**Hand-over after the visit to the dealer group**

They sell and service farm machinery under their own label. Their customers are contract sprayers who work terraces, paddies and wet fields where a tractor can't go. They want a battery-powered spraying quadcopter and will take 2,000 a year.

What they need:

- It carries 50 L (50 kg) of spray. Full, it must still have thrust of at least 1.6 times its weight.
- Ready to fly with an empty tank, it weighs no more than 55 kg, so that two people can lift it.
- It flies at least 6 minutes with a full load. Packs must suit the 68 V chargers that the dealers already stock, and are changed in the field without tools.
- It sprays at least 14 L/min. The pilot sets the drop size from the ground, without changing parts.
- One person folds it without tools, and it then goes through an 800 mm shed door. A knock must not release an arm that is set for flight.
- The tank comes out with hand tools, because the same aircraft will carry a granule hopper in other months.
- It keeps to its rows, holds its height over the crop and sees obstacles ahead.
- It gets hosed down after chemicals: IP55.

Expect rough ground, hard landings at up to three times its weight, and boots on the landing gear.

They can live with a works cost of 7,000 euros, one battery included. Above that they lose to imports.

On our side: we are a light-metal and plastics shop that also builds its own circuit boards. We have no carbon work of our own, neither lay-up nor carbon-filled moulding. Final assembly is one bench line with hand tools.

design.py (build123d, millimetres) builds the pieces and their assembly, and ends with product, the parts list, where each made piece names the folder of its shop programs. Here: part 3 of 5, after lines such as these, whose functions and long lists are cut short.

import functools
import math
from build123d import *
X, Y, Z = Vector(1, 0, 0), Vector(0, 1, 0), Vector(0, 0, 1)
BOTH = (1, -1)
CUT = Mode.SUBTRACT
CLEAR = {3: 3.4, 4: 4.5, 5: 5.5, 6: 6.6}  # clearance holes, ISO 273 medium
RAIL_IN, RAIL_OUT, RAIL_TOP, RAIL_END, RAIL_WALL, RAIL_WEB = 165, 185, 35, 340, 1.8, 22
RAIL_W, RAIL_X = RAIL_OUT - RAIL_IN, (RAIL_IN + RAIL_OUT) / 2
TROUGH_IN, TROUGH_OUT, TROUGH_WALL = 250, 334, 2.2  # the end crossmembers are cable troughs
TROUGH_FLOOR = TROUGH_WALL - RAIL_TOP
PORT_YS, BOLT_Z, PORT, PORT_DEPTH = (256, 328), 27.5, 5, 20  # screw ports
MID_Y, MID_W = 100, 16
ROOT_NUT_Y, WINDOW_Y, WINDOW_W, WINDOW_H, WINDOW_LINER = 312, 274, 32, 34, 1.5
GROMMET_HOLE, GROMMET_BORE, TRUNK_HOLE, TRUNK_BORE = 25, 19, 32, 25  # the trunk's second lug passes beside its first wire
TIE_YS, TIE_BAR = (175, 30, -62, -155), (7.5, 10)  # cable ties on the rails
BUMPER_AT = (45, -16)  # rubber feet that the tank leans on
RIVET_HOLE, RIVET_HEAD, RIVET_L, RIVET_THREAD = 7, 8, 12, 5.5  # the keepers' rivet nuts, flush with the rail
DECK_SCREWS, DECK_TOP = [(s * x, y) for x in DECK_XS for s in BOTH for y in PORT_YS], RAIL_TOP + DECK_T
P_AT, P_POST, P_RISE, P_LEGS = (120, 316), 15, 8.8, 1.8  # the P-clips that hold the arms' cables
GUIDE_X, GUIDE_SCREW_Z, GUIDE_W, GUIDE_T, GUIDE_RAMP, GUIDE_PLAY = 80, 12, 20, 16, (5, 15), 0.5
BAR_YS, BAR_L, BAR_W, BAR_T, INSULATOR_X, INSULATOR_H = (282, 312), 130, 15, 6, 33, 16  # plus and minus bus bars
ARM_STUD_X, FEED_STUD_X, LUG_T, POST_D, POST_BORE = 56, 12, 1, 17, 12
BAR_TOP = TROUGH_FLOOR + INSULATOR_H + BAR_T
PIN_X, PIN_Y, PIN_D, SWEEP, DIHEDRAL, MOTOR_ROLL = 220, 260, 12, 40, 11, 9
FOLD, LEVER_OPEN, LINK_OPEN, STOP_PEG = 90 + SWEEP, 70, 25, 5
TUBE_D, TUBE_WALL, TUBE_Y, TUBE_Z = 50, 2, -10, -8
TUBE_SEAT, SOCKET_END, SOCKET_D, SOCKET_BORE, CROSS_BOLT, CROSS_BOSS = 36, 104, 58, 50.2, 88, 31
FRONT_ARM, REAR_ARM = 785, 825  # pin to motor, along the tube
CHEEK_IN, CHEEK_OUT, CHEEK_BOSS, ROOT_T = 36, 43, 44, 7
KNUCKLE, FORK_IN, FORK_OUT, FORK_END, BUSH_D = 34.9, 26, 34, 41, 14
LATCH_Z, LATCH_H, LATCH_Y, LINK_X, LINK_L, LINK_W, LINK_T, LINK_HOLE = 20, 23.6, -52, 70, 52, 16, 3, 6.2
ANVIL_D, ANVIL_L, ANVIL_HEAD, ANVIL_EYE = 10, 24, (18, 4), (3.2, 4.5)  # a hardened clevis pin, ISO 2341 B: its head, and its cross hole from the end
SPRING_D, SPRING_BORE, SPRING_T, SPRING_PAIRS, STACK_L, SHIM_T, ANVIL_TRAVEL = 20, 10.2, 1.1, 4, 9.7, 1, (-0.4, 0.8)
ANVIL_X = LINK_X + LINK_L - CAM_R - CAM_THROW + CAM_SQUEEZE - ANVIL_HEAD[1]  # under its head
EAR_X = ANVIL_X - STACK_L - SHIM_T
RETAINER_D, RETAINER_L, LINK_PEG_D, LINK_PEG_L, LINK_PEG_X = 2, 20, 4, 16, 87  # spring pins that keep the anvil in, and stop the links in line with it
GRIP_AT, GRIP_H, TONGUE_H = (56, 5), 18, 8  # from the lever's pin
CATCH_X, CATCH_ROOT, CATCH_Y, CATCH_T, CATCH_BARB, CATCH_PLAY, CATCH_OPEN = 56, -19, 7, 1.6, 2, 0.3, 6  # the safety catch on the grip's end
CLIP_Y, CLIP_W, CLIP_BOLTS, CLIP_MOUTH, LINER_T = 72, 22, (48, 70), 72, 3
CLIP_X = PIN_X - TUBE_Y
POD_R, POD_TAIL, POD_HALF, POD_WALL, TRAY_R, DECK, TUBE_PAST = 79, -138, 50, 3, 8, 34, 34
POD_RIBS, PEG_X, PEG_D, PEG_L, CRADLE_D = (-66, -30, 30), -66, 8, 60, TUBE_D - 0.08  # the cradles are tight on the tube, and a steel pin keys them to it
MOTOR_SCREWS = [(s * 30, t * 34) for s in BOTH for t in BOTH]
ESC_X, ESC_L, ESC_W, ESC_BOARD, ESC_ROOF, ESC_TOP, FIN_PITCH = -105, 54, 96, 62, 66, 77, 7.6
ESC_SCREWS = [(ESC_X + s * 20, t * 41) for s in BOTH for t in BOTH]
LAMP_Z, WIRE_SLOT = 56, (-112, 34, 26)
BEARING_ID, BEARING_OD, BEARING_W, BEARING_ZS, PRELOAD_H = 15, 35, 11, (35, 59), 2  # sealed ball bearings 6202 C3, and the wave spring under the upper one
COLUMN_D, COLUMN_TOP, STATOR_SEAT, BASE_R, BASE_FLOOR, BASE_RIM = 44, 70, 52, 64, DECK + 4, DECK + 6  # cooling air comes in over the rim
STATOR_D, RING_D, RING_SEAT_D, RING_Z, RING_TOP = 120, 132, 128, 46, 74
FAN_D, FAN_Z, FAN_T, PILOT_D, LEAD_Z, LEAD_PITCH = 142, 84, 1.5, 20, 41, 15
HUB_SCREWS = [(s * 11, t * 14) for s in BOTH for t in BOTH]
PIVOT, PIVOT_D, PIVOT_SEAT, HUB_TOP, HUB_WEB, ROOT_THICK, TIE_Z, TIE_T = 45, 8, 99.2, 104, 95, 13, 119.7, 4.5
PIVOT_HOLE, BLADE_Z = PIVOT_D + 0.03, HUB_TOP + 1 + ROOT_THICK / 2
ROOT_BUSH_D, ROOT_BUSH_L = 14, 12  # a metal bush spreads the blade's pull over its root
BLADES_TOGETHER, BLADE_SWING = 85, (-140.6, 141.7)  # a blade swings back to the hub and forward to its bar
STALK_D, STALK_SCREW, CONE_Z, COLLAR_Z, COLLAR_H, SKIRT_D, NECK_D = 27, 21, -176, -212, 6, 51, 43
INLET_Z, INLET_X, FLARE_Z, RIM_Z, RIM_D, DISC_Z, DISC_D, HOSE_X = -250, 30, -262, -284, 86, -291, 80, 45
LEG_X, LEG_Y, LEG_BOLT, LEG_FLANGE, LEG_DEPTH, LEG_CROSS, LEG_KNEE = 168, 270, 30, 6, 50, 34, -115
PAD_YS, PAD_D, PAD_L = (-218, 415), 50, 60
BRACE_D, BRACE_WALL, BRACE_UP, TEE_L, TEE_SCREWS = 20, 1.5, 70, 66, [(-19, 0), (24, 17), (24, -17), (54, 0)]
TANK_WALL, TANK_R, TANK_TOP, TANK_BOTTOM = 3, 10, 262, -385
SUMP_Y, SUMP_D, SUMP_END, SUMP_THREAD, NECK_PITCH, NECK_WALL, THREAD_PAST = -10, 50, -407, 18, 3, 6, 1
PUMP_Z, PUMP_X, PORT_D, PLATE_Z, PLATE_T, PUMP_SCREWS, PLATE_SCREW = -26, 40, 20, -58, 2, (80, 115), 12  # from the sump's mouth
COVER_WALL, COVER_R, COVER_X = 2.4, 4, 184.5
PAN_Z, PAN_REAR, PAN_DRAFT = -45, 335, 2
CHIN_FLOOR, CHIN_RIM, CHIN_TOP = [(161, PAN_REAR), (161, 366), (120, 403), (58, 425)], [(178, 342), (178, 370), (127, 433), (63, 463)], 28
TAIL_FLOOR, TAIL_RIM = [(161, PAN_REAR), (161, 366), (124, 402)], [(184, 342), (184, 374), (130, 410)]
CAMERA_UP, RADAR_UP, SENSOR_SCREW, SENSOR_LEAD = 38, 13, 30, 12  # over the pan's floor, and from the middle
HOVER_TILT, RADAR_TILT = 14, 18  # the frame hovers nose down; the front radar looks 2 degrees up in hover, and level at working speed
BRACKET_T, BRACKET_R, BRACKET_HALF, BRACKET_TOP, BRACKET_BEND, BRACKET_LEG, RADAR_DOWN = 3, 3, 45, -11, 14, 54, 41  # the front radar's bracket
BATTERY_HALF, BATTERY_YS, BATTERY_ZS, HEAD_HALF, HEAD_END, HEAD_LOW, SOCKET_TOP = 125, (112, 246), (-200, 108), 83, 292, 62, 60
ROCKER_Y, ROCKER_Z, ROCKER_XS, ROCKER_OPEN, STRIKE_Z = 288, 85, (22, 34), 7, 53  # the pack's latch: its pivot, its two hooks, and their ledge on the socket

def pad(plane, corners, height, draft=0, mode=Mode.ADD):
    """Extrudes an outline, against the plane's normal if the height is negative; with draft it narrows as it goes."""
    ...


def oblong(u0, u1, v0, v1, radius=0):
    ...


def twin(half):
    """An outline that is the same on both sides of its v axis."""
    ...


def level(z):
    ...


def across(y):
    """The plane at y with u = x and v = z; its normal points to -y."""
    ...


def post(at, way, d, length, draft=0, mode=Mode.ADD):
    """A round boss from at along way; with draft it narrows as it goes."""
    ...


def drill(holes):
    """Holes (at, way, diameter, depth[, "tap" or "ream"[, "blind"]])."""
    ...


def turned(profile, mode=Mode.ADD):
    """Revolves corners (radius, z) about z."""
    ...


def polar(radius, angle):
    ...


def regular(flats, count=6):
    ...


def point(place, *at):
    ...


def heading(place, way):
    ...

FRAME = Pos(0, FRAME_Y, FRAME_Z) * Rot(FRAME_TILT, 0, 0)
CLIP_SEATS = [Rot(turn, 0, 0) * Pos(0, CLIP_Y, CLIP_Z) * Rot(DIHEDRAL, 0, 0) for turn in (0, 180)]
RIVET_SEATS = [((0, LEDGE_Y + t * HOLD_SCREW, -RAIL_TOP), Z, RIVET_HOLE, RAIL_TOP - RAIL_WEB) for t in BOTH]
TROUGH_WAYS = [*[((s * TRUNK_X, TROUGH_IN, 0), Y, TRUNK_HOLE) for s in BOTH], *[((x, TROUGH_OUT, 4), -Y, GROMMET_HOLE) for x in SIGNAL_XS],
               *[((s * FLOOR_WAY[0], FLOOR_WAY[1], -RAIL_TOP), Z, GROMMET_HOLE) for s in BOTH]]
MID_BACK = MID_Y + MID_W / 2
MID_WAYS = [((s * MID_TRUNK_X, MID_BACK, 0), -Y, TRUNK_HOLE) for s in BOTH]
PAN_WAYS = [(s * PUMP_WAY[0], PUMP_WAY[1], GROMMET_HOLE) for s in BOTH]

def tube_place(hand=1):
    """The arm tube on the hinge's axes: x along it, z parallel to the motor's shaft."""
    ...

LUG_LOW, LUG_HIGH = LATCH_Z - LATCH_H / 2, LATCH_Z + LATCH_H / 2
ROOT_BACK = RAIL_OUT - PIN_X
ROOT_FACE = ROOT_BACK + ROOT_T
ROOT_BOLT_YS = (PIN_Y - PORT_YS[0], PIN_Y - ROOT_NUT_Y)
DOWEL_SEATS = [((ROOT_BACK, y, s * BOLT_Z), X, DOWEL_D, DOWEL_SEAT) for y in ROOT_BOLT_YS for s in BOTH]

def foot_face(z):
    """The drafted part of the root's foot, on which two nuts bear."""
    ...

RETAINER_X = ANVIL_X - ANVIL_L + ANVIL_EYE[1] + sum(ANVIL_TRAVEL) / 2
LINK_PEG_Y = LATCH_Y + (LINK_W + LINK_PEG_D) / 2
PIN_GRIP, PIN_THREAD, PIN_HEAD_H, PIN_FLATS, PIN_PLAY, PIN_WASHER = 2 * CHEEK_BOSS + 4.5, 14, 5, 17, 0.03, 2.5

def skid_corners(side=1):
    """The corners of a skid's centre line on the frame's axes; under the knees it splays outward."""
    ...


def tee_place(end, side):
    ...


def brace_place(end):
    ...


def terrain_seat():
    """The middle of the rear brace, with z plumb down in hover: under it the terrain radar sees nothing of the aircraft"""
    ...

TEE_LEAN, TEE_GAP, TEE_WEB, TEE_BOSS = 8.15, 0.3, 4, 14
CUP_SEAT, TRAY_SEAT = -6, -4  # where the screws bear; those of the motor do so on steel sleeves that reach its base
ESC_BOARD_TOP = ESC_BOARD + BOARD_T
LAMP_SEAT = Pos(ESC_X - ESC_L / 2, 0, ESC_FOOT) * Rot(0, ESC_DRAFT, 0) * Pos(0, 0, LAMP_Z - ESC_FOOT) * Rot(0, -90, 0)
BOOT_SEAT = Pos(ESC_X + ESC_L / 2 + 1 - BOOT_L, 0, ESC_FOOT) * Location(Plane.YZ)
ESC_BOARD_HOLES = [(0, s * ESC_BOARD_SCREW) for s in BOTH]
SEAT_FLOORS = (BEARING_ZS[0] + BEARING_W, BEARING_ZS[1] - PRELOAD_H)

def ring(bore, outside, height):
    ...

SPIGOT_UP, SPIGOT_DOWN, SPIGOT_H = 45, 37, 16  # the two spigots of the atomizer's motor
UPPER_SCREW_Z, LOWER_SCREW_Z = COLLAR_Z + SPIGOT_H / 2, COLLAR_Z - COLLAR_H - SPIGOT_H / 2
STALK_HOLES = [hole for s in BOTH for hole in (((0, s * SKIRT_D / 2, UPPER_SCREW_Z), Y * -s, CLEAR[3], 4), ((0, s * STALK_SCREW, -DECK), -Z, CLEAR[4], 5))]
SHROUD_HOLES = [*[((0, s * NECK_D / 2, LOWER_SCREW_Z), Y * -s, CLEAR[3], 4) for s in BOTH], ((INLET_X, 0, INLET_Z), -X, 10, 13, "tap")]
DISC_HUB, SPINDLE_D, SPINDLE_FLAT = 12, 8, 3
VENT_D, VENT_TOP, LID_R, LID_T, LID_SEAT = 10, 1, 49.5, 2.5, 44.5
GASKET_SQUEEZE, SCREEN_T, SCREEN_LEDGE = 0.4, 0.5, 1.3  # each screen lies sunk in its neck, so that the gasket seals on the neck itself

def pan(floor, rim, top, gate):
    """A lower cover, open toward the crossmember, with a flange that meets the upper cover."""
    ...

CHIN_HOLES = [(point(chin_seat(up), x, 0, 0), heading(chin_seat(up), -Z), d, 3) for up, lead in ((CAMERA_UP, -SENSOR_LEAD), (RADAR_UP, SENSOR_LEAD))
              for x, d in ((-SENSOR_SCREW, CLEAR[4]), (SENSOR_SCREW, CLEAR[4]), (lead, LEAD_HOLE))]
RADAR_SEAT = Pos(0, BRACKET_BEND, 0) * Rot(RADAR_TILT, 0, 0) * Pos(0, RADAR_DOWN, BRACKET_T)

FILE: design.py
BRACKET_NOTCH = oblong(SENSOR_LEAD - 9, SENSOR_LEAD + 9, BRACKET_TOP - 10, 9, 8)


def chin_moulding():
    return pan(CHIN_FLOOR, CHIN_RIM, CHIN_TOP, "chin")


def make_chin():
    with BuildPart() as part:
        add(chin_moulding())
        drill(CHIN_HOLES)
    return part.part


def make_radar_bracket():
    """Hangs on the chin, on that seat's axes, and tilts the front radar up to the horizon."""
    t, slope = BRACKET_T, math.radians(RADAR_TILT)
    y, z = BRACKET_BEND + BRACKET_LEG * math.cos(slope), BRACKET_LEG * math.sin(slope)
    side = [(BRACKET_TOP, 0), (BRACKET_BEND, 0, BRACKET_R + t), (y, z), (y - t * math.sin(slope), z + t * math.cos(slope)), (BRACKET_BEND - t * math.tan(slope / 2), t, BRACKET_R), (BRACKET_TOP, t)]
    with BuildPart() as part:
        pad(Plane.YZ.offset(-BRACKET_HALF), side, 2 * BRACKET_HALF)
        pad(Plane.XY, BRACKET_NOTCH, t, mode=CUT)
        for s in BOTH:
            drill([((s * SENSOR_SCREW, 0, 0), Z, CLEAR[4], t), (point(RADAR_SEAT, s * SENSOR_SCREW, 0, 0), heading(RADAR_SEAT, -Z), CLEAR[4], t)])
    return part.part


def make_tail_pan():
    with BuildPart() as part:
        add(pan(TAIL_FLOOR, TAIL_RIM, RAIL_TOP, "tail pan"))
        drill([((x, y, PAN_Z), Z, d, COVER_WALL) for x, y, d in PAN_WAYS])
    return part.part


# ---------------------------------------------------------------- bought parts

CAP_HEADS = {4: (7, 4, 3), 5: (8.5, 5, 4), 6: (10, 6, 5)}  # ISO 4762: head, its height, key
BUTTON_HEADS = {3: (5.7, 1.65, 2), 4: (7.6, 2.2, 2.5), 5: (9.5, 2.75, 3), 6: (10.5, 3.3, 4)}  # ISO 7380
CAPTIVE_WASHERS, CAPTIVE_T = {4: 8, 5: 10, 6: 11.5}, 1.2  # conical spring washers, pressed flat
NUTS = {4: (7, 3.2, 5), 5: (8, 4.7, 6.2), 6: (10, 5.2, 7), 10: (16, 8.4, 11.4), 12: (18, 6, 6)}  # flats, hexagon, height


def screw(size, length, button=False):
    head, height, key = (BUTTON_HEADS if button else CAP_HEADS)[size]
    crown = [(head / 2, 0.2 * height), (0.42 * head, 0.65 * height), (0.28 * head, height)] if button else [(head / 2, height - 0.4), (head / 2 - 0.4, height)]
    with BuildPart() as part:
        turned([(0, -length), (0.4 * size, -length), (size / 2, 0.1 * size - length), (size / 2, 0), (head / 2, 0), *crown, (0, height)])
        pad(level(height), regular(key), -0.6 * height, mode=CUT)
    return part.part

def shoulder_screw(d, length, size, thread, head, height):
    with BuildPart() as part:
        turned([(0, -length - thread), (size / 2, -length - thread), (size / 2, -length), (d / 2 - 0.01, -length), (d / 2 - 0.01, 0), (head / 2, 0), (head / 2, height, -0.5), (0, height)])
        pad(level(height), regular(d / 2), -0.6 * height, mode=CUT)
    return part.part


def terminal_screw(size, length):
    """A screw with a captive spring washer; z = 0 is the washer's face."""
    with BuildPart() as part:
        add(Pos(0, 0, CAPTIVE_T) * screw(size, length, button=True))
        post((0, 0, 0), Z, CAPTIVE_WASHERS[size], CAPTIVE_T)
    return part.part


def make_anvil_pin():
    r, (head, height), (eye, from_end) = ANVIL_D / 2 - 0.03, ANVIL_HEAD, ANVIL_EYE
    with BuildPart() as part:
        turned([(0, -ANVIL_L), (r, -ANVIL_L, -1), (r, 0), (head / 2, 0), (head / 2, height, -1), (0, height)])
        drill([((-r, 0, from_end - ANVIL_L), X, eye, 2 * r)])
    return part.part


def make_disc_springs():
    pitch = STACK_L / SPRING_PAIRS
    dish, bore, rim = pitch - 2 * SPRING_T, SPRING_BORE / 2, SPRING_D / 2
    pair = [(bore, 0), (bore + 0.3, 0), (rim, dish), (rim, pitch), (rim - 0.3, pitch), (bore, pitch - dish)]
    with BuildPart() as part:
        for k in range(SPRING_PAIRS):
            turned([(r, k * pitch + (pitch - z if k % 2 else z)) for r, z in pair])
    return part.part


def spring_pin(d, length):
    return ring(0.6 * d, d + 0.04, length)


def tapping_screw(d, length, head, height):
    with BuildPart() as part:
        turned([(0, -length), (0.1 * d, -length), (d / 2, 0.8 * d - length), (d / 2, 0), (head / 2, 0), (head / 2, 0.57 * height), (0.325 * head, height), (0, height)])
    return part.part


def nut(size):
    flats, hexagon, height = NUTS[size]
    with BuildPart() as part:
        pad(Plane.XY, regular(flats), hexagon)
        post((0, 0, 0), Z, 0.9 * flats, height)
        drill([((0, 0, 0), Z, size, height)])
    return part.part


def round_part(profile):
    with BuildPart() as part:
        turned(profile)
    return part.part


def tapped_pillar(d, height, size, depth):
    r = size / 2
    return round_part([(0, depth), (r, depth), (r, 0), (d / 2, 0), (d / 2, height), (r, height), (r, height - depth), (0, height - depth)])


def make_standoff():
    with BuildPart() as part:
        pad(Plane.XY, regular(7), -2 * RAIL_TOP)
        post((0, 0, 0), Z, 4, 6)
        drill([((0, 0, -2 * RAIL_TOP), Z, 4, 10)])
    return part.part


def make_rivet_nut():
    """Drawn before its neck folds behind the wall; z = 0 is the face of its head"""
    body, head, neck = RIVET_HOLE / 2, RIVET_HEAD / 2, RIVET_THREAD - RIVET_L
    return round_part([(2.8, 0), (head, 0), (body, body - head), (body, -RIVET_L, -0.4), (2.5, -RIVET_L), (2.5, neck), (2.8, neck)])


def grommet(bore, hole, panel):
    r, waist, lip = bore / 2, hole / 2, 0.6 * hole
    return round_part([(r, -2, -0.8), (lip, -2), (lip, 0), (waist, 0), (waist, panel), (lip, panel), (lip, panel + 2), (r, panel + 2, -0.8)])


def make_tie_mount():
    out, low = TIE_BAR
    with BuildPart() as part:
        pad(Plane.YZ, oblong(-10, 10, low, low + 20, 2), 1.5)
        pad(level(low), oblong(1, out + 1.5, -10, 10), 3)
        pad(level(low), oblong(1.5, out - 1.5, -6, 6), 3, mode=CUT)
    return part.part


# The rubber feet that the tank leans on, and the P-clips that hold the arms' cables.
FRONT_D = 38  # diameter at the product
FRONT_D2 = 32  # diameter at the tank
FRONT_H = 25  # height
FRONT_HOLE = 6.4  # hole for the screw
FRONT_SINK = 13  # recess for the screw's head
FRONT_SEAT = 7.0  # from the product to the face under the screw's head
FRONT_WASHER = 14.6  # washer's outside diameter


def make_front_foot():
    with BuildPart() as foot:
        with Locations((0, 0, -FRONT_H / 2)):
            Cone(FRONT_D2 / 2, FRONT_D / 2, FRONT_H)
        fillet(foot.edges().group_by(Axis.Z)[0], 0.08 * FRONT_H + 0.3)
        with Locations((0, 0, -FRONT_H / 2)):
            Cylinder(FRONT_HOLE / 2, FRONT_H, mode=Mode.SUBTRACT)
        with Locations((0, 0, -(FRONT_H + FRONT_SEAT) / 2)):
            Cylinder(FRONT_SINK / 2, FRONT_H - FRONT_SEAT, mode=Mode.SUBTRACT)
        with Locations((0, 0, 0.5 - FRONT_SEAT)):
            Cylinder(FRONT_WASHER / 2, 1, mode=Mode.SUBTRACT)  # the washer, moulded in
    return foot.part


def make_front_washer():
    with BuildPart() as washer:
        with Locations((0, 0, 0.5 - FRONT_SEAT)):
            Cylinder(FRONT_WASHER / 2, 1)
            Cylinder(FRONT_HOLE / 2, 1, mode=Mode.SUBTRACT)
    return washer.part


P_CLIP_D = 13  # diameter of the cable, pipe or hose that it holds
P_CLIP_W = 12  # width of the steel band
P_CLIP_T = 0.8  # thickness of the band
P_CLIP_LINER = 1.5  # thickness of the rubber under the band
P_CLIP_BEND = 1.5  # inner radius of the upper leg's bend
P_CLIP_HOLE = 5.3  # screw hole
P_CLIP_HX = 14.0  # from the bundle's axis to the screw
P_CLIP_END = 20.0  # from the bundle's axis to the legs' end
P_CLIP_RUN = 6.21  # straight rubber on the lower leg
P_CLIP_ARC = 290  # how far the rubber goes round the loop
P_CLIP_WIDE = 14.4  # width over the rubber


def make_p_clip_band():
    r, b = P_CLIP_D / 2 + P_CLIP_LINER + P_CLIP_T / 2, P_CLIP_BEND + P_CLIP_T / 2  # to the middle of the band: the loop, the upper leg's bend
    zl, zu = r + P_CLIP_T / 2, 1.5 * P_CLIP_T + 0.2
    fall = math.asin((zl - zu - b) / (r + b))
    xb = (r + b) * math.cos(fall)
    deg = math.degrees(fall)
    with BuildPart() as band:
        with BuildLine(Plane.XZ) as path:
            Line((P_CLIP_END, P_CLIP_T / 2), (0, P_CLIP_T / 2))
            CenterArc((0, zl), r, -90, -270 - deg)
            CenterArc((xb, zu + b), b, 180 - deg, 90 + deg)
            Line((xb, zu), (P_CLIP_END, zu))
        with BuildSketch(Plane(origin=(P_CLIP_END, 0, P_CLIP_T / 2), x_dir=(0, 1, 0), z_dir=(-1, 0, 0))):
            Rectangle(P_CLIP_W, P_CLIP_T)
        sweep(path=path.line)
        with Locations((P_CLIP_HX, 0)):
            Cylinder(P_CLIP_HOLE / 2, 10, mode=Mode.SUBTRACT)
        fillet(band.edges().filter_by(Axis.Z).group_by(Axis.X)[-1], 0.4 * P_CLIP_W)  # the legs' rounded ends
    return band.part


def make_p_clip_liner():
    r = P_CLIP_D / 2 + P_CLIP_LINER  # the band's inside
    zl = r + P_CLIP_T
    with BuildPart() as liner:
        with BuildSketch(Plane.YZ) as channel:  # a channel that grips the band's edges
            with Locations((0, (P_CLIP_T + P_CLIP_LINER - 0.8) / 2)):
                Rectangle(P_CLIP_WIDE, P_CLIP_T + P_CLIP_LINER + 0.8)
            with Locations((0, P_CLIP_T / 2)):
                Rectangle(P_CLIP_W + 0.1, P_CLIP_T + 0.1, mode=Mode.SUBTRACT)
            with Locations((0, -0.5)):
                Rectangle(P_CLIP_W - 4, 1.2, mode=Mode.SUBTRACT)
        extrude(amount=P_CLIP_RUN)
        revolve(channel.sketch, axis=Axis((0, 0, zl), (0, 1, 0)), revolution_arc=P_CLIP_ARC)
        split(bisect_by=Plane.XY)  # the screw presses the lips flat on the face below
    return liner.part


def make_hinge_bush():
    return round_part([(PIN_D / 2 + 0.02, 1), (10, 1), (10, 0), (BUSH_D / 2, 0), (BUSH_D / 2, -7.2), (BUSH_D / 2 - 0.3, -8), (PIN_D / 2 + 0.02, -8)])


def arm_tube(length):
    """Roll-wrapped carbon tube, which its maker cuts, slots and drills."""
    x, slot, width = WIRE_SLOT
    with BuildPart() as part:
        post((TUBE_SEAT, 0, 0), X, TUBE_D, length + TUBE_PAST - TUBE_SEAT)
        drill([((TUBE_SEAT, 0, 0), X, TUBE_D - 2 * TUBE_WALL, length + TUBE_PAST)])
        drill([((CROSS_BOLT, 0, -30), Z, 5.2, 60), ((length + PEG_X, 0, -30), Z, PEG_D, 60), ((length - 4, 0, -30), Z, 18, 10)])
        pad(level(15), oblong(length + x - slot / 2, length + x + slot / 2, -width / 2, width / 2, 8), 15, mode=CUT)
    return part.part


LEAD_X = -52


def make_stator():
    """36 wound teeth, with air between their coils, on an open spider, and a block from which the three phase leads come"""
    r, bore = STATOR_D / 2, COLUMN_D / 2 + 0.02
    with BuildPart() as part:
        with BuildSketch(level(RING_Z + 2)):
            Circle(r)
            Circle(42, mode=CUT)
            with PolarLocations(r, 36):
                Rectangle(5, 2.4, mode=CUT)
        extrude(amount=COLUMN_TOP - RING_Z - 2)
        turned(oblong(44, r - 3, RING_Z - 1.5, COLUMN_TOP + 3.5, -1.5))
        with BuildSketch(level(RING_Z - 2)):
            with PolarLocations(50.5, 36):
                Rectangle(10, 2)
        extrude(amount=RING_TOP - RING_Z + 2, mode=CUT)
        turned([(bore, STATOR_SEAT), (bore + 3.5, STATOR_SEAT), (bore + 3.5, 58), (43, 58), (43, 63), (bore + 3.5, 63), (bore + 3.5, COLUMN_TOP), (bore, COLUMN_TOP)])
        drill([((*polar(33.8, 40 * k), 57), Z, 15.5, 7) for k in range(9)])
        pad(level(LEAD_Z - 3.5), oblong(LEAD_X, -45, -LEAD_PITCH - 4, LEAD_PITCH + 4), 8)
    return part.part


def make_magnet_ring():
    with BuildPart() as part:
        turned(oblong(RING_SEAT_D / 2, RING_D / 2, RING_Z, RING_TOP))
        with BuildSketch(level(RING_Z + 2)):
            with PolarLocations(STATOR_D / 2 + 2.6, 42):  # magnets
                Rectangle(4, 7.5)
        extrude(amount=COLUMN_TOP - RING_Z - 2)
    return part.part


CASE_TOP, CASE_BOTTOM = COLLAR_Z + SPIGOT_H, COLLAR_Z - COLLAR_H - SPIGOT_H
CASE_HOLES = [((0, s * d / 2, z), Y * -s, 3, 6) for s in BOTH for d, z in ((SPIGOT_UP, UPPER_SCREW_Z), (SPIGOT_DOWN, LOWER_SCREW_Z))]


def make_atomizer_motor():
    up, down, collar = SPIGOT_UP / 2, SPIGOT_DOWN / 2, SKIRT_D / 2 + 0.5
    with BuildPart() as part:
        turned([(0, CASE_TOP), (up, CASE_TOP, -1), (up, COLLAR_Z), (collar, COLLAR_Z), (collar, COLLAR_Z - COLLAR_H), (down, COLLAR_Z - COLLAR_H), (down, CASE_BOTTOM, -1),
                (SPINDLE_D / 2 + 0.03, CASE_BOTTOM), (SPINDLE_D / 2 + 0.03, CASE_BOTTOM + 8), (11, CASE_BOTTOM + 8), (11, CASE_TOP - 8), (0, CASE_TOP - 8)])
        drill(CASE_HOLES)
    return part.part


def make_atomizer_spindle():
    with BuildPart() as part:
        turned([(0, DISC_Z + 3), (SPINDLE_D / 2, DISC_Z + 3), (SPINDLE_D / 2, CASE_BOTTOM + 8.05), (10.7, CASE_BOTTOM + 8.05), (10.7, CASE_TOP - 8.05), (0, CASE_TOP - 8.05)])
        pad(level(DISC_Z), oblong(SPINDLE_FLAT, 5, -5, 5), DISC_HUB + 2, mode=CUT)
        drill([((0, 0, DISC_Z + 3), Z, 3, 7)])
    return part.part


VALVE_TOP, VALVE_END = INLET_Z + 24, HOSE_X + 26


def make_spray_valve():
    with BuildPart() as part:
        post((INLET_X - 9, 0, INLET_Z), X, 10, 9)
        post((INLET_X, 0, INLET_Z), X, 19, VALVE_END - INLET_X)
        post((HOSE_X, 0, INLET_Z), Z, 15, VALVE_TOP - INLET_Z)
        drill([((INLET_X - 9, 0, INLET_Z), X, 6, HOSE_X - INLET_X + 13)])
        drill([((HOSE_X, 0, INLET_Z), Z, 7, VALVE_TOP - INLET_Z)])
    return part.part


OUTLET_X, OUTLET_Y, METER_L, PUMP_L = 14, 42, 48, 92
PUMP_SOCKET, METER_SOCKET = (66, 36), (20, 42)  # an M12 and an M8 socket
PUMP_HOLES = [((x - PUMP_X, 0, s * (PUMP_Z - PLATE_Z)), Z * -s, 4, 8) for x in PUMP_SCREWS for s in BOTH]
SEAL_X, SEAL_BORE, SEAL_CORD, SEAL_GROOVE = -6, 17, 2, 2.7


def make_pump_seal():
    with BuildPart() as part:
        Torus((SEAL_BORE + SEAL_CORD) / 2, SEAL_CORD / 2)
    return part.part


def make_pump():
    with BuildPart() as part:
        post((-12, 0, 0), X, PORT_D, 12)
        add(Plane.YZ.offset(SEAL_X - SEAL_GROOVE / 2) * ring(SEAL_BORE, PORT_D + 1, SEAL_GROOVE), mode=CUT)
        post((0, 0, 0), X, 60, 28)
        post((28, 0, 0), X, 52, PUMP_L - 28)
        post((OUTLET_X, 0, 0), Y, 22, OUTLET_Y)
        post((PUMP_SOCKET[0], 0, 0), Y, 12, PUMP_SOCKET[1])
        pad(level(PLATE_Z - PUMP_Z), oblong(32, 83, -7, 7, 3), 2 * (PUMP_Z - PLATE_Z))
        drill([((-12, 0, 0), X, 15, 18), ((5, 0, 0), X, 50, 18), ((OUTLET_X, 0, 0), Y, 9, OUTLET_Y), ((OUTLET_X, OUTLET_Y, 0), -Y, 16, 12), ((23, 0, 0), X, 6.06, 10), ((33, 0, 0), X, 30, 40), *PUMP_HOLES])
    return part.part


def make_impeller():
    with BuildPart() as part:
        for x, d, length in ((19, 44, 3), (22, 6, 11.05), (33.05, 29.4, 39.9)):
            post((x, 0, 0), X, d, length)
        with BuildSketch(Plane.YZ.offset(19)):
            with PolarLocations(15, 6, 30):
                Rectangle(13, 2)
        extrude(amount=-12)
    return part.part


def make_flow_meter():
    with BuildPart() as part:
        turned([(4, -10), (8, -10), (8, 0), (15, 0), (15, 34), (8, 34), (8, METER_L), (4, METER_L)])
        pad(level(4), oblong(10, 27, -9, 9, 3), 28)
        post((METER_SOCKET[0], 0, 30), Z, 8, METER_SOCKET[1] - 30)
    return part.part


SOCKET_PLATE, BLADE_X, BLADE_YS, DATA_PINS, DATA_LEAD = 6, 24, (260, 280), [(x, 264) for x in (-6, 0, 6)], (8, HEAD_END - 2, 51)


def make_battery_socket():
    """Two blades and three data pins, and a ledge for each hook of the pack's latch."""
    plate, (near, far) = DECK_TOP + SOCKET_PLATE, ROCKER_XS
    strike = [(ROCKER_Y - 5, plate), (ROCKER_Y - 5, STRIKE_Z + 0.3), (ROCKER_Y - 2, STRIKE_Z + 0.3), (ROCKER_Y - 2, SOCKET_TOP - 2), (ROCKER_Y - 3, SOCKET_TOP), (HEAD_END, SOCKET_TOP), (HEAD_END, plate)]
    with BuildPart() as part:
        pad(level(DECK_TOP), oblong(-49, 49, TROUGH_IN + 0.5, TROUGH_OUT - 0.5, 3), SOCKET_PLATE)
        pad(level(DECK_TOP), oblong(-35, 35, TROUGH_IN + 6, HEAD_END - 2, 4), SOCKET_TOP - DECK_TOP)
        for s in BOTH:
            pad(level(SOCKET_TOP), oblong(s * BLADE_X - 1.5, s * BLADE_X + 1.5, *BLADE_YS), 20)
            pad(Plane.YZ.offset(s * (near - 1)), strike, s * (far - near + 3), mode=CUT)
        for x, y in DATA_PINS:
            post((x, y, SOCKET_TOP), Z, 2, 10)
        for y in BAR_YS:
            post((-FEED_STUD_X, y, BAR_TOP), Z, POST_D, DECK_TOP - BAR_TOP)
            drill([((-FEED_STUD_X, y, BAR_TOP), Z, CLEAR[6], 4), ((-FEED_STUD_X, y, BAR_TOP + 3), Z, POST_BORE, 90)])
        drill([((x, y, DECK_TOP), Z, CLEAR[5], SOCKET_PLATE) for x, y in DECK_SCREWS[:4]])
    return part.part


def make_post_plug():
    r = POST_BORE / 2 + 0.7
    return round_part([(0, 1.5), (r + 1, 1.5), (r + 1, 0), (r, 0), (r, -6, -1), (0, -6)])


FUSE_Y, FUSE_D, FUSE_H = -14, 13, 32


def make_fuse_holder():
    """A sealed holder on a tab that is screwed to the bus bar, so that no unfused wire leaves it."""
    with BuildPart() as part:
        pad(Plane.XY, oblong(-5, 5, FUSE_Y, 5, 2), LUG_T)
        post((0, FUSE_Y, 0), Z, FUSE_D, FUSE_H)
        drill([((0, 0, 0), Z, CLEAR[4], LUG_T)])
    return part.part


def make_battery():
    """It hangs by the ends of its grooves on the four guides; a rocker in its head hooks under the socket."""
    (y0, y1), (z0, z1), far, y = BATTERY_YS, BATTERY_ZS, ROCKER_XS[1] + 0.2, ROCKER_Y
    half = GUIDE_W / 2 + GUIDE_PLAY
    groove = twin([(half + 5, z0), (half, z0 + 20), (half, RAIL_TOP)])
    with BuildPart() as part:
        pad(level(z0), oblong(-BATTERY_HALF, BATTERY_HALF, y0, y1, 14), z1 - z0)
        chamfer(part.edges().group_by(Axis.Z)[0], 5)
        pad(level(HEAD_LOW), oblong(-HEAD_HALF, HEAD_HALF, y1 - 20, HEAD_END, 8), z1 - HEAD_LOW - 3)
        pad(level(z1 - 3), oblong(-46, 46, y1 - 12, HEAD_END - 3, 5), 9, 15)
        pad(across(205), twin([(104, z1), (88, z1 + 30, 20), (45, z1 + 46, 60)]), 24)
        pad(across(205), twin([(88, z1), (78, z1 + 21, 12), (43, z1 + 34, 50)]), 24, mode=CUT)
        for k in range(-2, 3):  # power button between four charge lamps
            post((13 * k, y1 - 24, z1), Z, 4 if k else 10, 1, 20)
        pad(Plane.YZ.offset(-far), [(y - 1.5, HEAD_LOW), (y - 1.5, HEAD_LOW + 4), (y - 5.1, HEAD_LOW + 4), (y - 5.1, z1 + 9), (y + 9, z1 + 9), (y + 9, HEAD_LOW)], 2 * far, mode=CUT)
        drill([((-far - 5, y, ROCKER_Z), X, 3.1, 2 * far + 10), *[((x, v, HEAD_LOW), Z, 2, 10) for x, v in DATA_PINS]])
        for s in BOTH:
            pad(level(z1 + 2), oblong(s * 28, s * 32, y1 - 15, y - 5), 5, mode=CUT)
            pad(level(HEAD_LOW), oblong(s * BLADE_X - 1.5, s * BLADE_X + 1.5, BLADE_YS[0] - 1, BLADE_YS[1] + 1), 20, mode=CUT)
            pad(level(z0 + 20), oblong(s * (BATTERY_HALF - 3), s * BATTERY_HALF, y0 + 25, y1 - 25), 220, mode=CUT)
            for floor, depth in ((MID_BACK + GUIDE_T + GUIDE_PLAY, GUIDE_T), (TROUGH_IN - GUIDE_T - GUIDE_PLAY, -GUIDE_T)):
                pad(across(floor), [(s * GUIDE_X + u, z) for u, z in groove], depth, mode=CUT)
    return part.part


def make_battery_latch():
    """The pack's sprung rocker: its ramps ride over the socket's ledges, and a thumb on its top frees the hooks."""
    (near, far), y = ROCKER_XS, ROCKER_Y
    hook = [(y - 1.5, HEAD_LOW + 3), (y - 1.5, STRIKE_Z), (y - 4.5, STRIKE_Z), (y - 4.5, STRIKE_Z - 1.5), (y - 1, STRIKE_Z - 7), (y + 1.5, STRIKE_Z - 7), (y + 1.5, HEAD_LOW + 3)]
    with BuildPart() as part:
        pad(Plane.YZ.offset(-far), oblong(y - 1.5, y + 1.5, HEAD_LOW + 2, BATTERY_ZS[1] + 7, 1), 2 * far)
        post((-far - 4, y, ROCKER_Z), X, 2.9, 2 * far + 8)
        for s in BOTH:
            pad(Plane.YZ.offset(s * near), hook, s * (far - near))
    return part.part


CAMERA_SIZE, RADAR_SIZE, TERRAIN_SIZE = (92, -13, 13, 26), (104, -34, 34, 30), (96, -28, 28, 24)  # width, from, to, depth
SADDLE_T, LEVEL_H, AERIAL_SIZE = 2, 24, (14, 44, 0.8)


def sensor(size, lenses=()):
    width, low, high, depth = size
    with BuildPart() as part:
        pad(Plane.XY, oblong(-width / 2, width / 2, low, high, 7), depth, 3)
        for x, d, out in lenses:
            post((x, 0, depth), Z, d, out, 15)
        drill([((s * SENSOR_SCREW, 0, 0), Z, 4, 8) for s in BOTH])
    return part.part


def make_rtk_antenna():
    return round_part([(0, -12), (6, -12), (6, 0), (21.5, 0), (19, 53, 3), (0, 53)])


def make_saddle_washer():
    """z = 0 is the axis of the tube that it sits on."""
    with BuildPart() as part:
        post((0, 0, BRACE_D / 2 + SADDLE_T), -Z, 14, SADDLE_T + 3)
        drill([((-10, 0, 0), X, BRACE_D, 20), ((0, 0, 0), Z, CLEAR[4], BRACE_D)])
    return part.part


def make_level_sensor():
    return round_part([(0, 0), (14, 0), (14, 16, 2), (4, 16), (4, LEVEL_H), (0, LEVEL_H)])


def make_aerial():
    with BuildPart() as part:
        Box(*AERIAL_SIZE, align=(Align.CENTER, Align.CENTER, Align.MIN))
    return part.part


def make_fold_label():
    """It shows that the front arms fold first and open last; z = 0 is its glued face."""
    with BuildPart() as part:
        pad(Plane.XY, oblong(-18, 18, -6, 6, 2), 0.3)
    return part.part


def weld_neck(size, height):
    """A threaded neck that is spin-welded into a hole of the tank; z = 0 is its mouth."""
    r, spigot, ledge = size / 2, (size - NECK_WALL) / 2 - 0.3, size / 2 - NECK_WALL + SCREEN_LEDGE
    return round_part([(r - NECK_WALL, -SCREEN_T), (ledge, -SCREEN_T), (ledge, 0), (r, 0), (r, 3 - height), (r + 2, 3 - height), (r + 2, -height),
                       (spigot, -height), (spigot, -height - TANK_WALL), (r - NECK_WALL, -height - TANK_WALL)])


def make_vent_valve():
    r = VENT_D / 2
    return round_part([(3, -7), (r - 0.5, -7), (r + 0.8, -3), (r, -3), (r, 0), (8, 0), (6, 5), (3, 5)])


def make_filler_strainer():
    with BuildPart() as part:
        turned([(0, -80), (42, -80), (45.9, 0), (47.1, 0), (47.1, SCREEN_T), (45.4, SCREEN_T), (41.5, SCREEN_T - 80), (0, SCREEN_T - 80)])
        drill([((*polar(26, 60 * k), -80), Z, 22, SCREEN_T) for k in range(6)])  # mesh windows
    return part.part


def make_outlet_screen():
    with BuildPart() as part:
        post((0, 0, 0), Z, SUMP_D - 2 * (NECK_WALL - SCREEN_LEDGE) - 0.4, SCREEN_T)
        drill([((*polar(11, 90 * k), 0), Z, 14, SCREEN_T) for k in range(4)])  # mesh windows
    return part.part


# ---------------------------------------------------------------- where the pieces go, and in which order

PLACES, BODIES, JOINS, JOINTS, STOPS, DRIVES, ORDER = {}, {"frame": []}, [], [], [], [], []
LIMBS, SPRINGS, FOLLOWERS = [], [], []
FLIP, ABOUT = Rot(180, 0, 0), Rot(0, 0, 180)
UP, AFT = heading(FRAME, Z), heading(FRAME, Y)
ENDS = {"front": FRAME * ABOUT, "rear": FRAME}
TAPS = {"front": INSULATOR_X, "rear": -INSULATOR_X}  # where each board is fed from its bus bars
SUMP = FRAME * Pos(0, SUMP_Y, SUMP_END)
# Each arm: the turn of its hinge in the frame, its hand, its length, its rotor's sense, and the angles at which rotor and blades stand.
ARMS = {"front left": (Rot(0, 0, 0), 1, FRONT_ARM, "CW", 76, (0.5, 7.5)), "front right": (Rot(0, 180, 0), -1, FRONT_ARM, "CCW", -82, (1.5, -2)),
        "rear left": (FLIP, 1, REAR_ARM, "CCW", 84, (1.5, -1.5)), "rear right": (ABOUT, -1, REAR_ARM, "CW", -91, (-1, 2.5))}
FITTED = {}  # what the wiring has to reach


def copies(piece, places, body="frame"):
    known = PLACES.setdefault(piece, [])
    names = [f"{piece}-{len(known) + k + 1}" for k in range(len(places))]
    known += places
    BODIES.setdefault(body, []).extend(names)
    return names


def put(steps, piece, places, body="frame", way=Z, travel=60, coming=None):
    """Adds copies and their steps. They come from way, on their own axes, or from coming, on the product's."""
    one = isinstance(places, Location)
    places = [places] if one else places
    names, ways = copies(piece, places, body), {}
    for name, place in zip(names, places):
        ways.setdefault(tuple(round(v, 6) + 0.0 for v in coming or heading(place, way)), []).append(name)
    steps += [{"put": some, "from": list(towards), "travel": travel} for towards, some in ways.items()]
    return names[0] if one else names


def sidestep(steps, move):
    """Gives the last step a second move, which leads on into the open."""
    step = steps[-1]
    step["path"] = [Vector(step.pop("from")) * step.pop("travel"), move]


def mount(steps, name, group, coming, travel):
    steps += [{"group": name, "steps": group}, {"put": ["@" + name], "from": list(coming), "travel": travel}]


def bolt(steps, piece, places, size, grip, body="frame", travel=60):
    """Screws with lock nuts behind the grip."""
    names = put(steps, piece, places, body, travel=travel)
    put(steps, f"Nut M{size}", [place * Pos(0, 0, -grip) * FLIP for place in places], body, travel=12)
    return names


def seat(place, at, out):
    return place * Location(Plane(at, z_dir=out))


def facet_seat(facet, share, toward):
    """A place in the middle plane, that share of the way from a facet's first corner to its last; z is the normal on the side toward."""
    a, b = (Vector(0, y, z) for _, y, z in facet[::2])
    normal = X.cross(b - a)
    return FRAME * Location(Plane(a + (b - a) * share, x_dir=X, z_dir=normal * math.copysign(1, normal.dot(toward))))


def join(kind, piece, *others):
    JOINS.extend([other, piece, kind] for other in others)


def hinge(name, on, place, **more):
    JOINTS.append({"name": name, "type": "hinge", "on": on, "moves": name, "at": place.position, "axis": heading(place, Z), **more})


def build_frame():
    put(ORDER, "Side rail", FRAME * Pos(RAIL_X, 0, 0))
    for end, place in ENDS.items():
        FITTED[end, "trough"] = put(ORDER, "End crossmember", place, coming=-X)
    FITTED["middle"] = put(ORDER, "Middle crossmember", FRAME, coming=-X)
    put(ORDER, "Side rail", FRAME * Pos(-RAIL_X, 0, 0), coming=-X)
    put(ORDER, "Screw M6x35", [seat(FRAME, (s * RAIL_OUT, y, t * BOLT_Z), X * s) for s in BOTH for y in (-PORT_YS[1], MID_Y, PORT_YS[1]) for t in BOTH])
    for arm, (turn, hand, *_) in ARMS.items():
        root = FRAME * turn * Pos(PIN_X, -PIN_Y, 0)
        put(ORDER, "Dowel sleeve", [seat(root, at, way) * Pos(0, 0, -RAIL_W) for at, way, *_ in DOWEL_SEATS], travel=30)
        FITTED[arm, "root"] = put(ORDER, "Hinge root A" if hand > 0 else "Hinge root B", root, way=X)
        put(ORDER, "Screw M6x40", [seat(root, (ROOT_FACE, ROOT_BOLT_YS[0], t * BOLT_Z), X) for t in BOTH], travel=100)
        put(ORDER, "Nut M6", [root * Pos(foot_face(hand * t * (BOLT_Z - 4)), ROOT_BOLT_YS[1], t * BOLT_Z) * Location(Plane.YZ) for t in BOTH], travel=1)
        sidestep(ORDER, heading(root, -Y) * 30)
        put(ORDER, "Screw M6x35", [seat(root, (ROOT_BACK - RAIL_W, ROOT_BOLT_YS[1], t * BOLT_Z), -X) for t in BOTH], travel=45)
        sidestep(ORDER, UP * 80)
    clips = [FRAME * Pos(s * CLIP_X, 0, 0) * place * Rot(0, 0, 90 - 90 * s) * Rot(90, 0, 0) for s in BOTH for place in CLIP_SEATS]
    jaws = put(ORDER, "Arm clip", clips, way=X)
    for arm, jaw, liner in zip(("front left", "rear left", "front right", "rear right"), jaws, put(ORDER, "Clip liner", clips, way=X)):
        join("glue", jaw, liner)
        FITTED[arm, "liner"] = liner
    heads = [seat(clip, (RAIL_IN - CLIP_X, -down, 0), -X) for clip in clips for down in CLIP_BOLTS]
    put(ORDER, "Short sleeve", [head * Pos(0, 0, -RAIL_W) for head in heads], travel=30)
    bolt(ORDER, "Button screw M5x30", heads, 5, RAIL_W + 4, travel=35)
    for k, s in enumerate(BOTH, 1):
        FITTED[s, "ties"] = put(ORDER, "Tie mount", [FRAME * Pos(s * RAIL_IN, y, 0) * Rot(0, 0, 90 + 90 * s) for y in TIE_YS], way=X, travel=20)
        liners = put(ORDER, "Window liner", [FRAME * Location(Plane((s * RAIL_IN, t * WINDOW_Y, 0), x_dir=Y, z_dir=X * s)) for t in BOTH], way=-Z, travel=30)
        join("glue", f"Side rail-{k}", *FITTED[s, "ties"], *liners)
        join("crimp", f"Side rail-{k}", *put(ORDER, "Rivet nut", [seat(FRAME * Pos(s * RAIL_X, 0, 0), at, -way) for at, way, *_ in RIVET_SEATS], travel=20))
    spots = [seat(FRAME, (s * BUMPER_AT[0], -TROUGH_IN, BUMPER_AT[1]), Y) for s in BOTH]
    for spot in spots:
        ORDER.append({"put": copies("Front bumper", [spot * FLIP]) + copies("Front bumper washer", [spot * FLIP]), "from": list(heading(spot, Z)), "travel": 60})
    bolt(ORDER, "Button screw M6x20", [spot * Pos(0, 0, FRONT_SEAT) for spot in spots], 6, TROUGH_WALL + FRONT_SEAT)
    sidestep(ORDER, UP * 80)
    guides = [FRAME * Pos(s * GUIDE_X, y, 0) * Rot(turn, 0, 0) for s in BOTH for y, turn in ((MID_BACK, -90), (TROUGH_IN, 90))]
    put(ORDER, "Battery guide", guides, travel=30)
    bolt(ORDER, "Button screw M4x12", [guide * Pos(0, t * GUIDE_SCREW_Z, 3) for guide in guides for t in BOTH], 4, 3 + TROUGH_WALL, travel=30)
    for member, place, ways in [(FITTED[end, "trough"], place, TROUGH_WAYS) for end, place in ENDS.items()] + [(FITTED["middle"], FRAME, MID_WAYS)]:
        for piece, size in (("Trunk grommet", TRUNK_HOLE), ("Grommet", GROMMET_HOLE)):
            join("snap", member, *put(ORDER, piece, [seat(place, at, way) for at, way, hole in ways if hole == size], way=-Z, travel=15))


def build_landing_gear():
    skids = {}
    for side in BOTH:
        sockets = [FRAME * Pos(side * LEG_X, s * LEG_Y, -RAIL_TOP) * Rot(0, 0, 90 - 90 * side) for s in BOTH]
        put(ORDER, "Leg socket", sockets, way=-Z)
        bolts = [place * Pos(RAIL_X - LEG_X, s * LEG_BOLT, 0) for place in sockets for s in BOTH]
        put(ORDER, "Long sleeve", bolts, travel=100)
        put(ORDER, "Screw M5x80", [place * Pos(0, 0, 2 * RAIL_TOP) for place in bolts], travel=100)
        steps, name = [], "Left skid" if side > 0 else "Right skid"
        skids[side] = put(steps, name, FRAME)
        corners = [point(FRAME, corner) for corner in skid_corners(side)]
        pads = copies("Skid pad", [Location(Plane(a + (b - a) * ((y - a.Y) / (b.Y - a.Y)), z_dir=b - a)) for y, (a, b) in zip(PAD_YS, (corners[3:5], corners[7:9]))])
        steps.append({"put": pads, "along": skids[side]})
        join("glue", skids[side], *pads)
        mount(ORDER, name.lower(), steps, -UP, 60)
        bolt(ORDER, "Screw M5x40", [seat(place, (16, 0, -LEG_CROSS), X) for place in sockets], 5, 32)
    for end, name in ((-1, "Front brace"), (1, "Rear brace")):
        tees = {side: FRAME * tee_place(end, side) for side in BOTH}
        put(ORDER, "Tee half B", tees[1], way=-Z)
        put(ORDER, "Tee half A", tees[-1])
        put(ORDER, name, FRAME * brace_place(end))
        put(ORDER, "Tee half A", tees[1])
        put(ORDER, "Tee half B", tees[-1], way=-Z)
        for side in BOTH:
            out = side * end
            bolt(ORDER, "Button screw M4x16", [seat(tees[side], (x, y, out * TEE_WEB), Z * out) for x, y in TEE_SCREWS[:-1]], 4, 2 * TEE_WEB, travel=30)
            bolt(ORDER, "Screw M4x35", [seat(tees[side], (*TEE_SCREWS[-1], out * TEE_BOSS), Z * out)], 4, 2 * TEE_BOSS)
    under, face = [FRAME * terrain_seat() * Pos(s * SENSOR_SCREW, 0, 0) for s in BOTH], Pos(0, 0, BRACE_D / 2 + SADDLE_T)
    put(ORDER, "Saddle washer", under + [place * FLIP for place in under], travel=30)
    put(ORDER, "Terrain radar", FRAME * terrain_seat() * face)
    put(ORDER, "Button screw M4x30", [place * FLIP * face for place in under])


def build_motor(arm, tip):
    steps, bell, rotor = [], [], arm + " rotor"
    FITTED[arm, "spun"] = spun = tip * Rot(0, 0, ARMS[arm][4])
    base = put(steps, "Motor base", tip, arm)
    inners = []
    for z, way in zip(BEARING_ZS, (-Z, Z)):
        if inners:
            put(steps, "Bearing spacer", tip * Pos(0, 0, SEAT_FLOORS[0]), rotor)
            put(steps, "Preload washer", tip * Pos(0, 0, SEAT_FLOORS[1]), arm)
        outer, inner = copies("Bearing outer ring", [tip * Pos(0, 0, z)], arm) + copies("Bearing inner ring", [tip * Pos(0, 0, z)], rotor)
        steps.append({"put": [outer, inner], "from": list(heading(tip, way)), "travel": 30})
        if not inners:
            join("glue", base, outer)
        inners.append(inner)
    FITTED[arm, "stator"] = stator = put(steps, "Stator", tip, arm)
    cap, shaft, magnets = put(bell, "Rotor cap", spun, rotor), put(bell, "Motor shaft", tip, rotor), put(bell, "Magnet ring", tip, rotor, -Z)
    mount(steps, arm + " bell", bell, heading(tip, Z), 60)
    put(steps, "Shaft washer", tip * Pos(0, 0, BEARING_ZS[0]) * FLIP, rotor)
    put(steps, "Button screw M6x12", tip * Pos(0, 0, BEARING_ZS[0] - 1.6) * FLIP, rotor)
    put(steps, "Fan cover", spun * Pos(0, 0, FAN_Z), rotor)
    put(steps, "Blade hub", spun, rotor)
    put(steps, "Screw M5x20", [spun * Pos(x, y, HUB_WEB) for x, y in HUB_SCREWS], rotor)
    join("glue", base, stator)
    # The bell is balanced in two planes, with putty inside the cap
    join("glue", cap, magnets)
    join("press", shaft, cap, *inners)
    hinge(rotor, arm, tip)
    DRIVES.append({"joint": rotor, "by": [stator, magnets], "rated": 15, "peak": 30, "speed": 14400})
    return steps

def build_atomizer(arm, tip, steps):
    disc = arm + " disc"
    FITTED[arm, "stalk"] = put(steps, "Atomizer stalk", tip, arm, -Z)
    for s in BOTH:
        bolt(steps, "Button screw M4x12", [tip * Pos(0, s * STALK_SCREW, POD_WALL - DECK)], 4, POD_WALL + 4, arm)
        sidestep(steps, heading(tip, Y) * s * 70)
    motor = copies("Atomizer motor", [tip], arm) + copies("Atomizer spindle", [tip], disc)
    steps.append({"put": motor, "from": list(heading(tip, -Z)), "travel": 40})
    put(steps, "Atomizer shroud", tip, arm, -Z, 100)
    put(steps, "Button screw M3x8", [seat(tip, at, -way) for at, way, *_ in STALK_HOLES[::2] + SHROUD_HOLES[:2]], arm)
    FITTED[arm, "atomizer"], FITTED[arm, "valve"] = motor[0], put(steps, "Spray valve", tip, arm, X)
    put(steps, "Atomizer disc", tip * Pos(0, 0, DISC_Z), disc, -Z)
    put(steps, "Button screw M3x8", tip * Pos(0, 0, DISC_Z) * FLIP, disc)
    hinge(disc, arm, tip * Pos(0, 0, CASE_BOTTOM))
    DRIVES.append({"joint": disc, "by": motor, "rated": 0.075, "peak": 0.15, "speed": 90000})  # 120 W at 15000 rpm; 8 L/min take the rated torque at 3300 rpm, and the top speed is for small flows


def build_controller(arm, tip, steps):
    """The board goes onto the saddle's posts and is soldered from above, in the open; the housing goes over it last."""
    FITTED[arm, "seal"] = seal = put(steps, "Controller seal", tip, arm)
    join("glue", seal, put(steps, "Lead boot", tip * BOOT_SEAT, arm, Y))
    board, cover = tip * Pos(ESC_X, 0, ESC_BOARD_TOP), []
    FITTED[arm, "board"] = put(steps, "Controller board", board * FLIP, arm, -Z)
    FITTED[arm, "board screw"] = put(steps, "Board screw", [board * Pos(x, y, 0) for x, y in ESC_BOARD_HOLES], arm)[0]
    join("glue", FITTED[arm, "board"], put(steps, "Thermal pad", board, arm))
    join("glue", put(cover, "Controller housing", tip, arm), put(cover, "Lamp lens", tip * LAMP_SEAT, arm))
    mount(steps, arm + " controller", cover, heading(tip, Z), 60)
    put(steps, "Screw M4x50", [tip * Pos(x, y, TRAY_SEAT) * FLIP for x, y in ESC_SCREWS], arm, travel=90)


def build_anvil(arm, pin, socket, steps):
    """The sprung pin in the socket's ear, on which the latch's cam presses."""
    hand, name, stack = ARMS[arm][1], arm + " anvil", []
    ear = pin * Location(Plane((0, LATCH_Y, hand * LATCH_Z), x_dir=Z, z_dir=X))
    anvil = put(stack, "Anvil pin", ear * Pos(0, 0, ANVIL_X), name)
    springs = put(stack, "Disc springs", ear * Pos(0, 0, EAR_X + SHIM_T), arm, -Z, 30)
    put(stack, "Shim ring", ear * Pos(0, 0, EAR_X), arm, -Z, 30)  # picked so that the shut stack has its length
    mount(steps, name, stack, heading(pin, X), 20)
    retainer = put(steps, "Retaining pin", seat(pin, (RETAINER_X, LATCH_Y, hand * (LATCH_Z - RETAINER_L / 2)), Z * hand), arm)
    peg = put(steps, "Link stop pin", seat(pin, (LINK_PEG_X, LINK_PEG_Y, hand * (LUG_HIGH + LINK_T - LINK_PEG_L)), Z * hand), arm)
    join("press", socket, retainer, peg)
    JOINTS.append({"name": name, "type": "slide", "on": arm, "moves": name, "at": point(ear, 0, 0, EAR_X), "axis": heading(pin, X), "range": list(ANVIL_TRAVEL)})
    STOPS.extend({"joint": name, "at": end, "between": [anvil, retainer]} for end in ANVIL_TRAVEL)
    SPRINGS.append({"copy": springs, "from": [arm, point(ear, 0, 0, EAR_X + SHIM_T)], "to": [name, point(ear, 0, 0, ANVIL_X)]})
    return anvil, peg


def build_latch(arm, pin, upright, carbon, anvil, peg):
    """Links, cam lever and safety catch. Gives what opens them, and what holds the arm."""
    hand, link, lever, catch, handle = ARMS[arm][1], arm + " link", arm + " lever", arm + " catch", []
    near = pin * Pos(LINK_X, LATCH_Y, hand * LATCH_Z)
    far = near * Pos(LINK_L, 0, 0)
    end = far * Pos(*GRIP_AT)
    cam, grip = put(handle, "Latch lever", far, lever), put(handle, "Lever grip", end, lever, X)
    bolt(handle, "Button screw M4x25", [end * upright * Pos(0, 0, GRIP_H / 2)], 4, GRIP_H, lever)
    links = put(ORDER, "Latch link", [near * side * Pos(LINK_L / 2, 0, LATCH_H / 2) for side in (Rot(0, 0, 0), FLIP)], link)
    mount(ORDER, lever, handle, heading(pin, -Y), 40)
    bolt(ORDER, "Latch pin", [place * upright * Pos(0, 0, LATCH_H / 2 + LINK_T) for place in (near, far)], 5, 30, link)
    join("glue", carbon, put(ORDER, "Catch keeper A" if hand > 0 else "Catch keeper B", end, arm, travel=30, coming=heading(pin, Z * -hand)))
    if arm.startswith("rear"):  # on the upper link, between the heads of its pins
        join("glue", links[hand > 0], put(ORDER, "Fold label", near * upright * Pos(LINK_L / 2, 0, LATCH_H / 2 + LINK_T), link, travel=30))
    root = (CATCH_X - CATCH_T / 2, CATCH_ROOT + 2, 0)
    LIMBS.append({"name": catch, "of": grip, "box": [(CATCH_X - 4, root[1], -GRIP_H), (CATCH_X + 4, CATCH_Y + 6, GRIP_H)], "at": point(end, *root), "axis": heading(end, Z), "range": [0, CATCH_OPEN]})
    hinge(link, "frame", near, range=[-LINK_OPEN, 0], after={catch: CATCH_OPEN, lever: -LEVER_OPEN}, holds_by=[cam, anvil])
    hinge(lever, link, far, range=[-LEVER_OPEN, 0], after={catch: CATCH_OPEN}, holds_by=[cam, anvil])
    FOLLOWERS.append({"joint": arm + " anvil", "between": [anvil, cam], "toward": 1})
    STOPS.extend([{"joint": lever, "at": 0, "between": [grip, carbon]}, {"joint": link, "at": 0, "between": [links[hand < 0], peg]}])
    return {catch: CATCH_OPEN, lever: -LEVER_OPEN, link: -LINK_OPEN}, [cam, anvil]


def build_arm(arm):
    turn, hand, length, *_ = ARMS[arm]
    pin = FRAME * turn * Pos(PIN_X, -PIN_Y, 0) * Rot(0, 0, -SWEEP)
    upright = Rot(0, 0, 0) if heading(pin, Z).Z > 0 else FLIP
    tube = pin * tube_place(hand) * upright
    tip = tube * Pos(length, 0, 0)
    steps, cup_steps = [], []
    hinge(arm, "frame", pin, range=[0, FOLD])
    fold = JOINTS[-1]
    socket = put(steps, "Arm socket A" if hand > 0 else "Arm socket B", pin, arm)
    join("press", socket, *put(steps, "Hinge bush", [pin * end * Pos(0, 0, KNUCKLE) for end in (Rot(0, 0, 0), FLIP)], arm))
    anvil, peg = build_anvil(arm, pin, socket, steps)
    carbon = put(steps, "Front arm tube" if length == FRONT_ARM else "Rear arm tube", tube, arm, X, 90)
    join("glue", socket, carbon)
    bolt(steps, "Screw M5x70", [tube * Pos(CROSS_BOLT, 0, CROSS_BOSS)], 5, 2 * CROSS_BOSS, arm, 90)
    cup = put(cup_steps, "Saddle cup", tip, arm)
    if length == REAR_ARM:
        FITTED[arm, "grommet"] = put(cup_steps, "Hose grommet", tip * Pos(HOSE_X, 0, -DECK), arm, -Z, 15)
        join("snap", cup, FITTED[arm, "grommet"])
        build_atomizer(arm, tip, cup_steps)
    mount(steps, arm + " cup", cup_steps, heading(tip, -Z), 60)
    put(steps, "Key pin", tip * Pos(PEG_X, 0, -PEG_L / 2), arm, travel=70)
    saddle = put(steps, "Motor saddle", tip, arm)
    put(steps, "Motor sleeve", [tip * Pos(x, y, CUP_SEAT) for x, y in MOTOR_SCREWS], arm)
    mount(steps, arm + " drive", build_motor(arm, tip), heading(tip, Z), 60)
    for s in BOTH:
        for k, piece in enumerate(("Clamp washer", "Screw M5x50")):
            put(steps, piece, [tip * Pos(x, y, CUP_SEAT - k) * FLIP for x, y in MOTOR_SCREWS if s * y > 0], arm, travel=90)
            sidestep(steps, heading(tip, Y) * s * 60)
    build_controller(arm, tip, steps)
    mount(ORDER, arm + " arm", steps, heading(pin, X), 100)
    FITTED[arm, "pin copy"] = put(ORDER, "Hinge pin", pin * upright * Pos(0, 0, CHEEK_BOSS) * FLIP, way=-Z, travel=120)
    for k, piece in enumerate(("Pin washer", "Pin washer", "Nut M10")):  # the lock nut is only snug
        put(ORDER, piece, pin * upright * Pos(0, 0, -CHEEK_BOSS - k * PIN_WASHER) * FLIP, travel=25)
    end, side = arm.split()
    s = SIDES[side][0] * (1 if end == "rear" else -1)
    put(ORDER, "Terminal screw M5x10", [ENDS[end] * Pos(s * ARM_STUD_X, y, BAR_TOP + LUG_T) for y in BAR_YS])
    place = ENDS[end] * Pos(s * P_AT[0], P_AT[1], TROUGH_FLOOR + P_POST)
    loop = [place * Rot(0, 0, 90) * Pos(-P_CLIP_HX, 0, 0)]
    FITTED[arm, "clip"] = copies("P-clip band", loop) + copies("P-clip liner", loop)
    ORDER.append({"put": FITTED[arm, "clip"], "path": [heading(place, Z) * 20, heading(place, Vector(0, -15, 60))]})
    put(ORDER, "Button screw M5x8", place * Pos(0, 0, P_LEGS))
    fold["after"], fold["holds_by"] = build_latch(arm, pin, upright, carbon, anvil, peg)
    for k, (s, lag) in enumerate(zip(BOTH, ARMS[arm][5]), 1):  # the blades are laid together first
        fold["after"][f"{arm} blade {k}"] = -s * math.copysign(BLADES_TOGETHER, ARMS[arm][4]) - lag
    STOPS.extend([{"joint": arm, "at": 0, "between": [socket, FITTED[arm, "root"]]}, {"joint": arm, "at": FOLD, "between": [carbon, FITTED[arm, "liner"]]}])
    FITTED.update({(arm, "pin"): pin, (arm, "tube"): tube, (arm, "tip"): tip, (arm, "carbon"): carbon, (arm, "cup"): cup, (arm, "saddle"): saddle})


def build_blades(arm):
    *_, sense, _, lags = ARMS[arm]
    rotor = arm + " rotor"
    for k, lag in enumerate(lags):
        pivot, name = FITTED[arm, "spun"] * Rot(0, 0, 180 * k) * Pos(PIVOT, 0, 0), f"{arm} blade {k + 1}"
        put(ORDER, "Blade washer", pivot * Pos(0, 0, HUB_TOP), rotor)
        steps = []
        blade = put(steps, "Blade " + sense, pivot * Pos(0, 0, BLADE_Z) * Rot(0, 0, lag), name)
        join("press", blade, put(steps, "Root bush", pivot * Pos(0, 0, BLADE_Z - ROOT_BUSH_L / 2), name))
        mount(ORDER, name, steps, heading(pivot, Z), 60)
        washer = put(ORDER, "Blade washer", pivot * Pos(0, 0, BLADE_Z + ROOT_THICK / 2), rotor)
        put(ORDER, "Wave washer", pivot * Pos(0, 0, BLADE_Z + ROOT_THICK / 2 + 1), rotor)
        hinge(name, rotor, pivot * Pos(0, 0, BLADE_Z), range=sorted(end * (1 if sense == "CCW" else -1) - lag for end in BLADE_SWING), holds_by=[washer, blade])
    put(ORDER, "Hub bar", FITTED[arm, "spun"] * Pos(0, 0, TIE_Z), rotor)
    put(ORDER, "Blade bolt", [FITTED[arm, "spun"] * Pos(s * PIVOT, 0, TIE_Z + TIE_T) for s in BOTH], rotor)
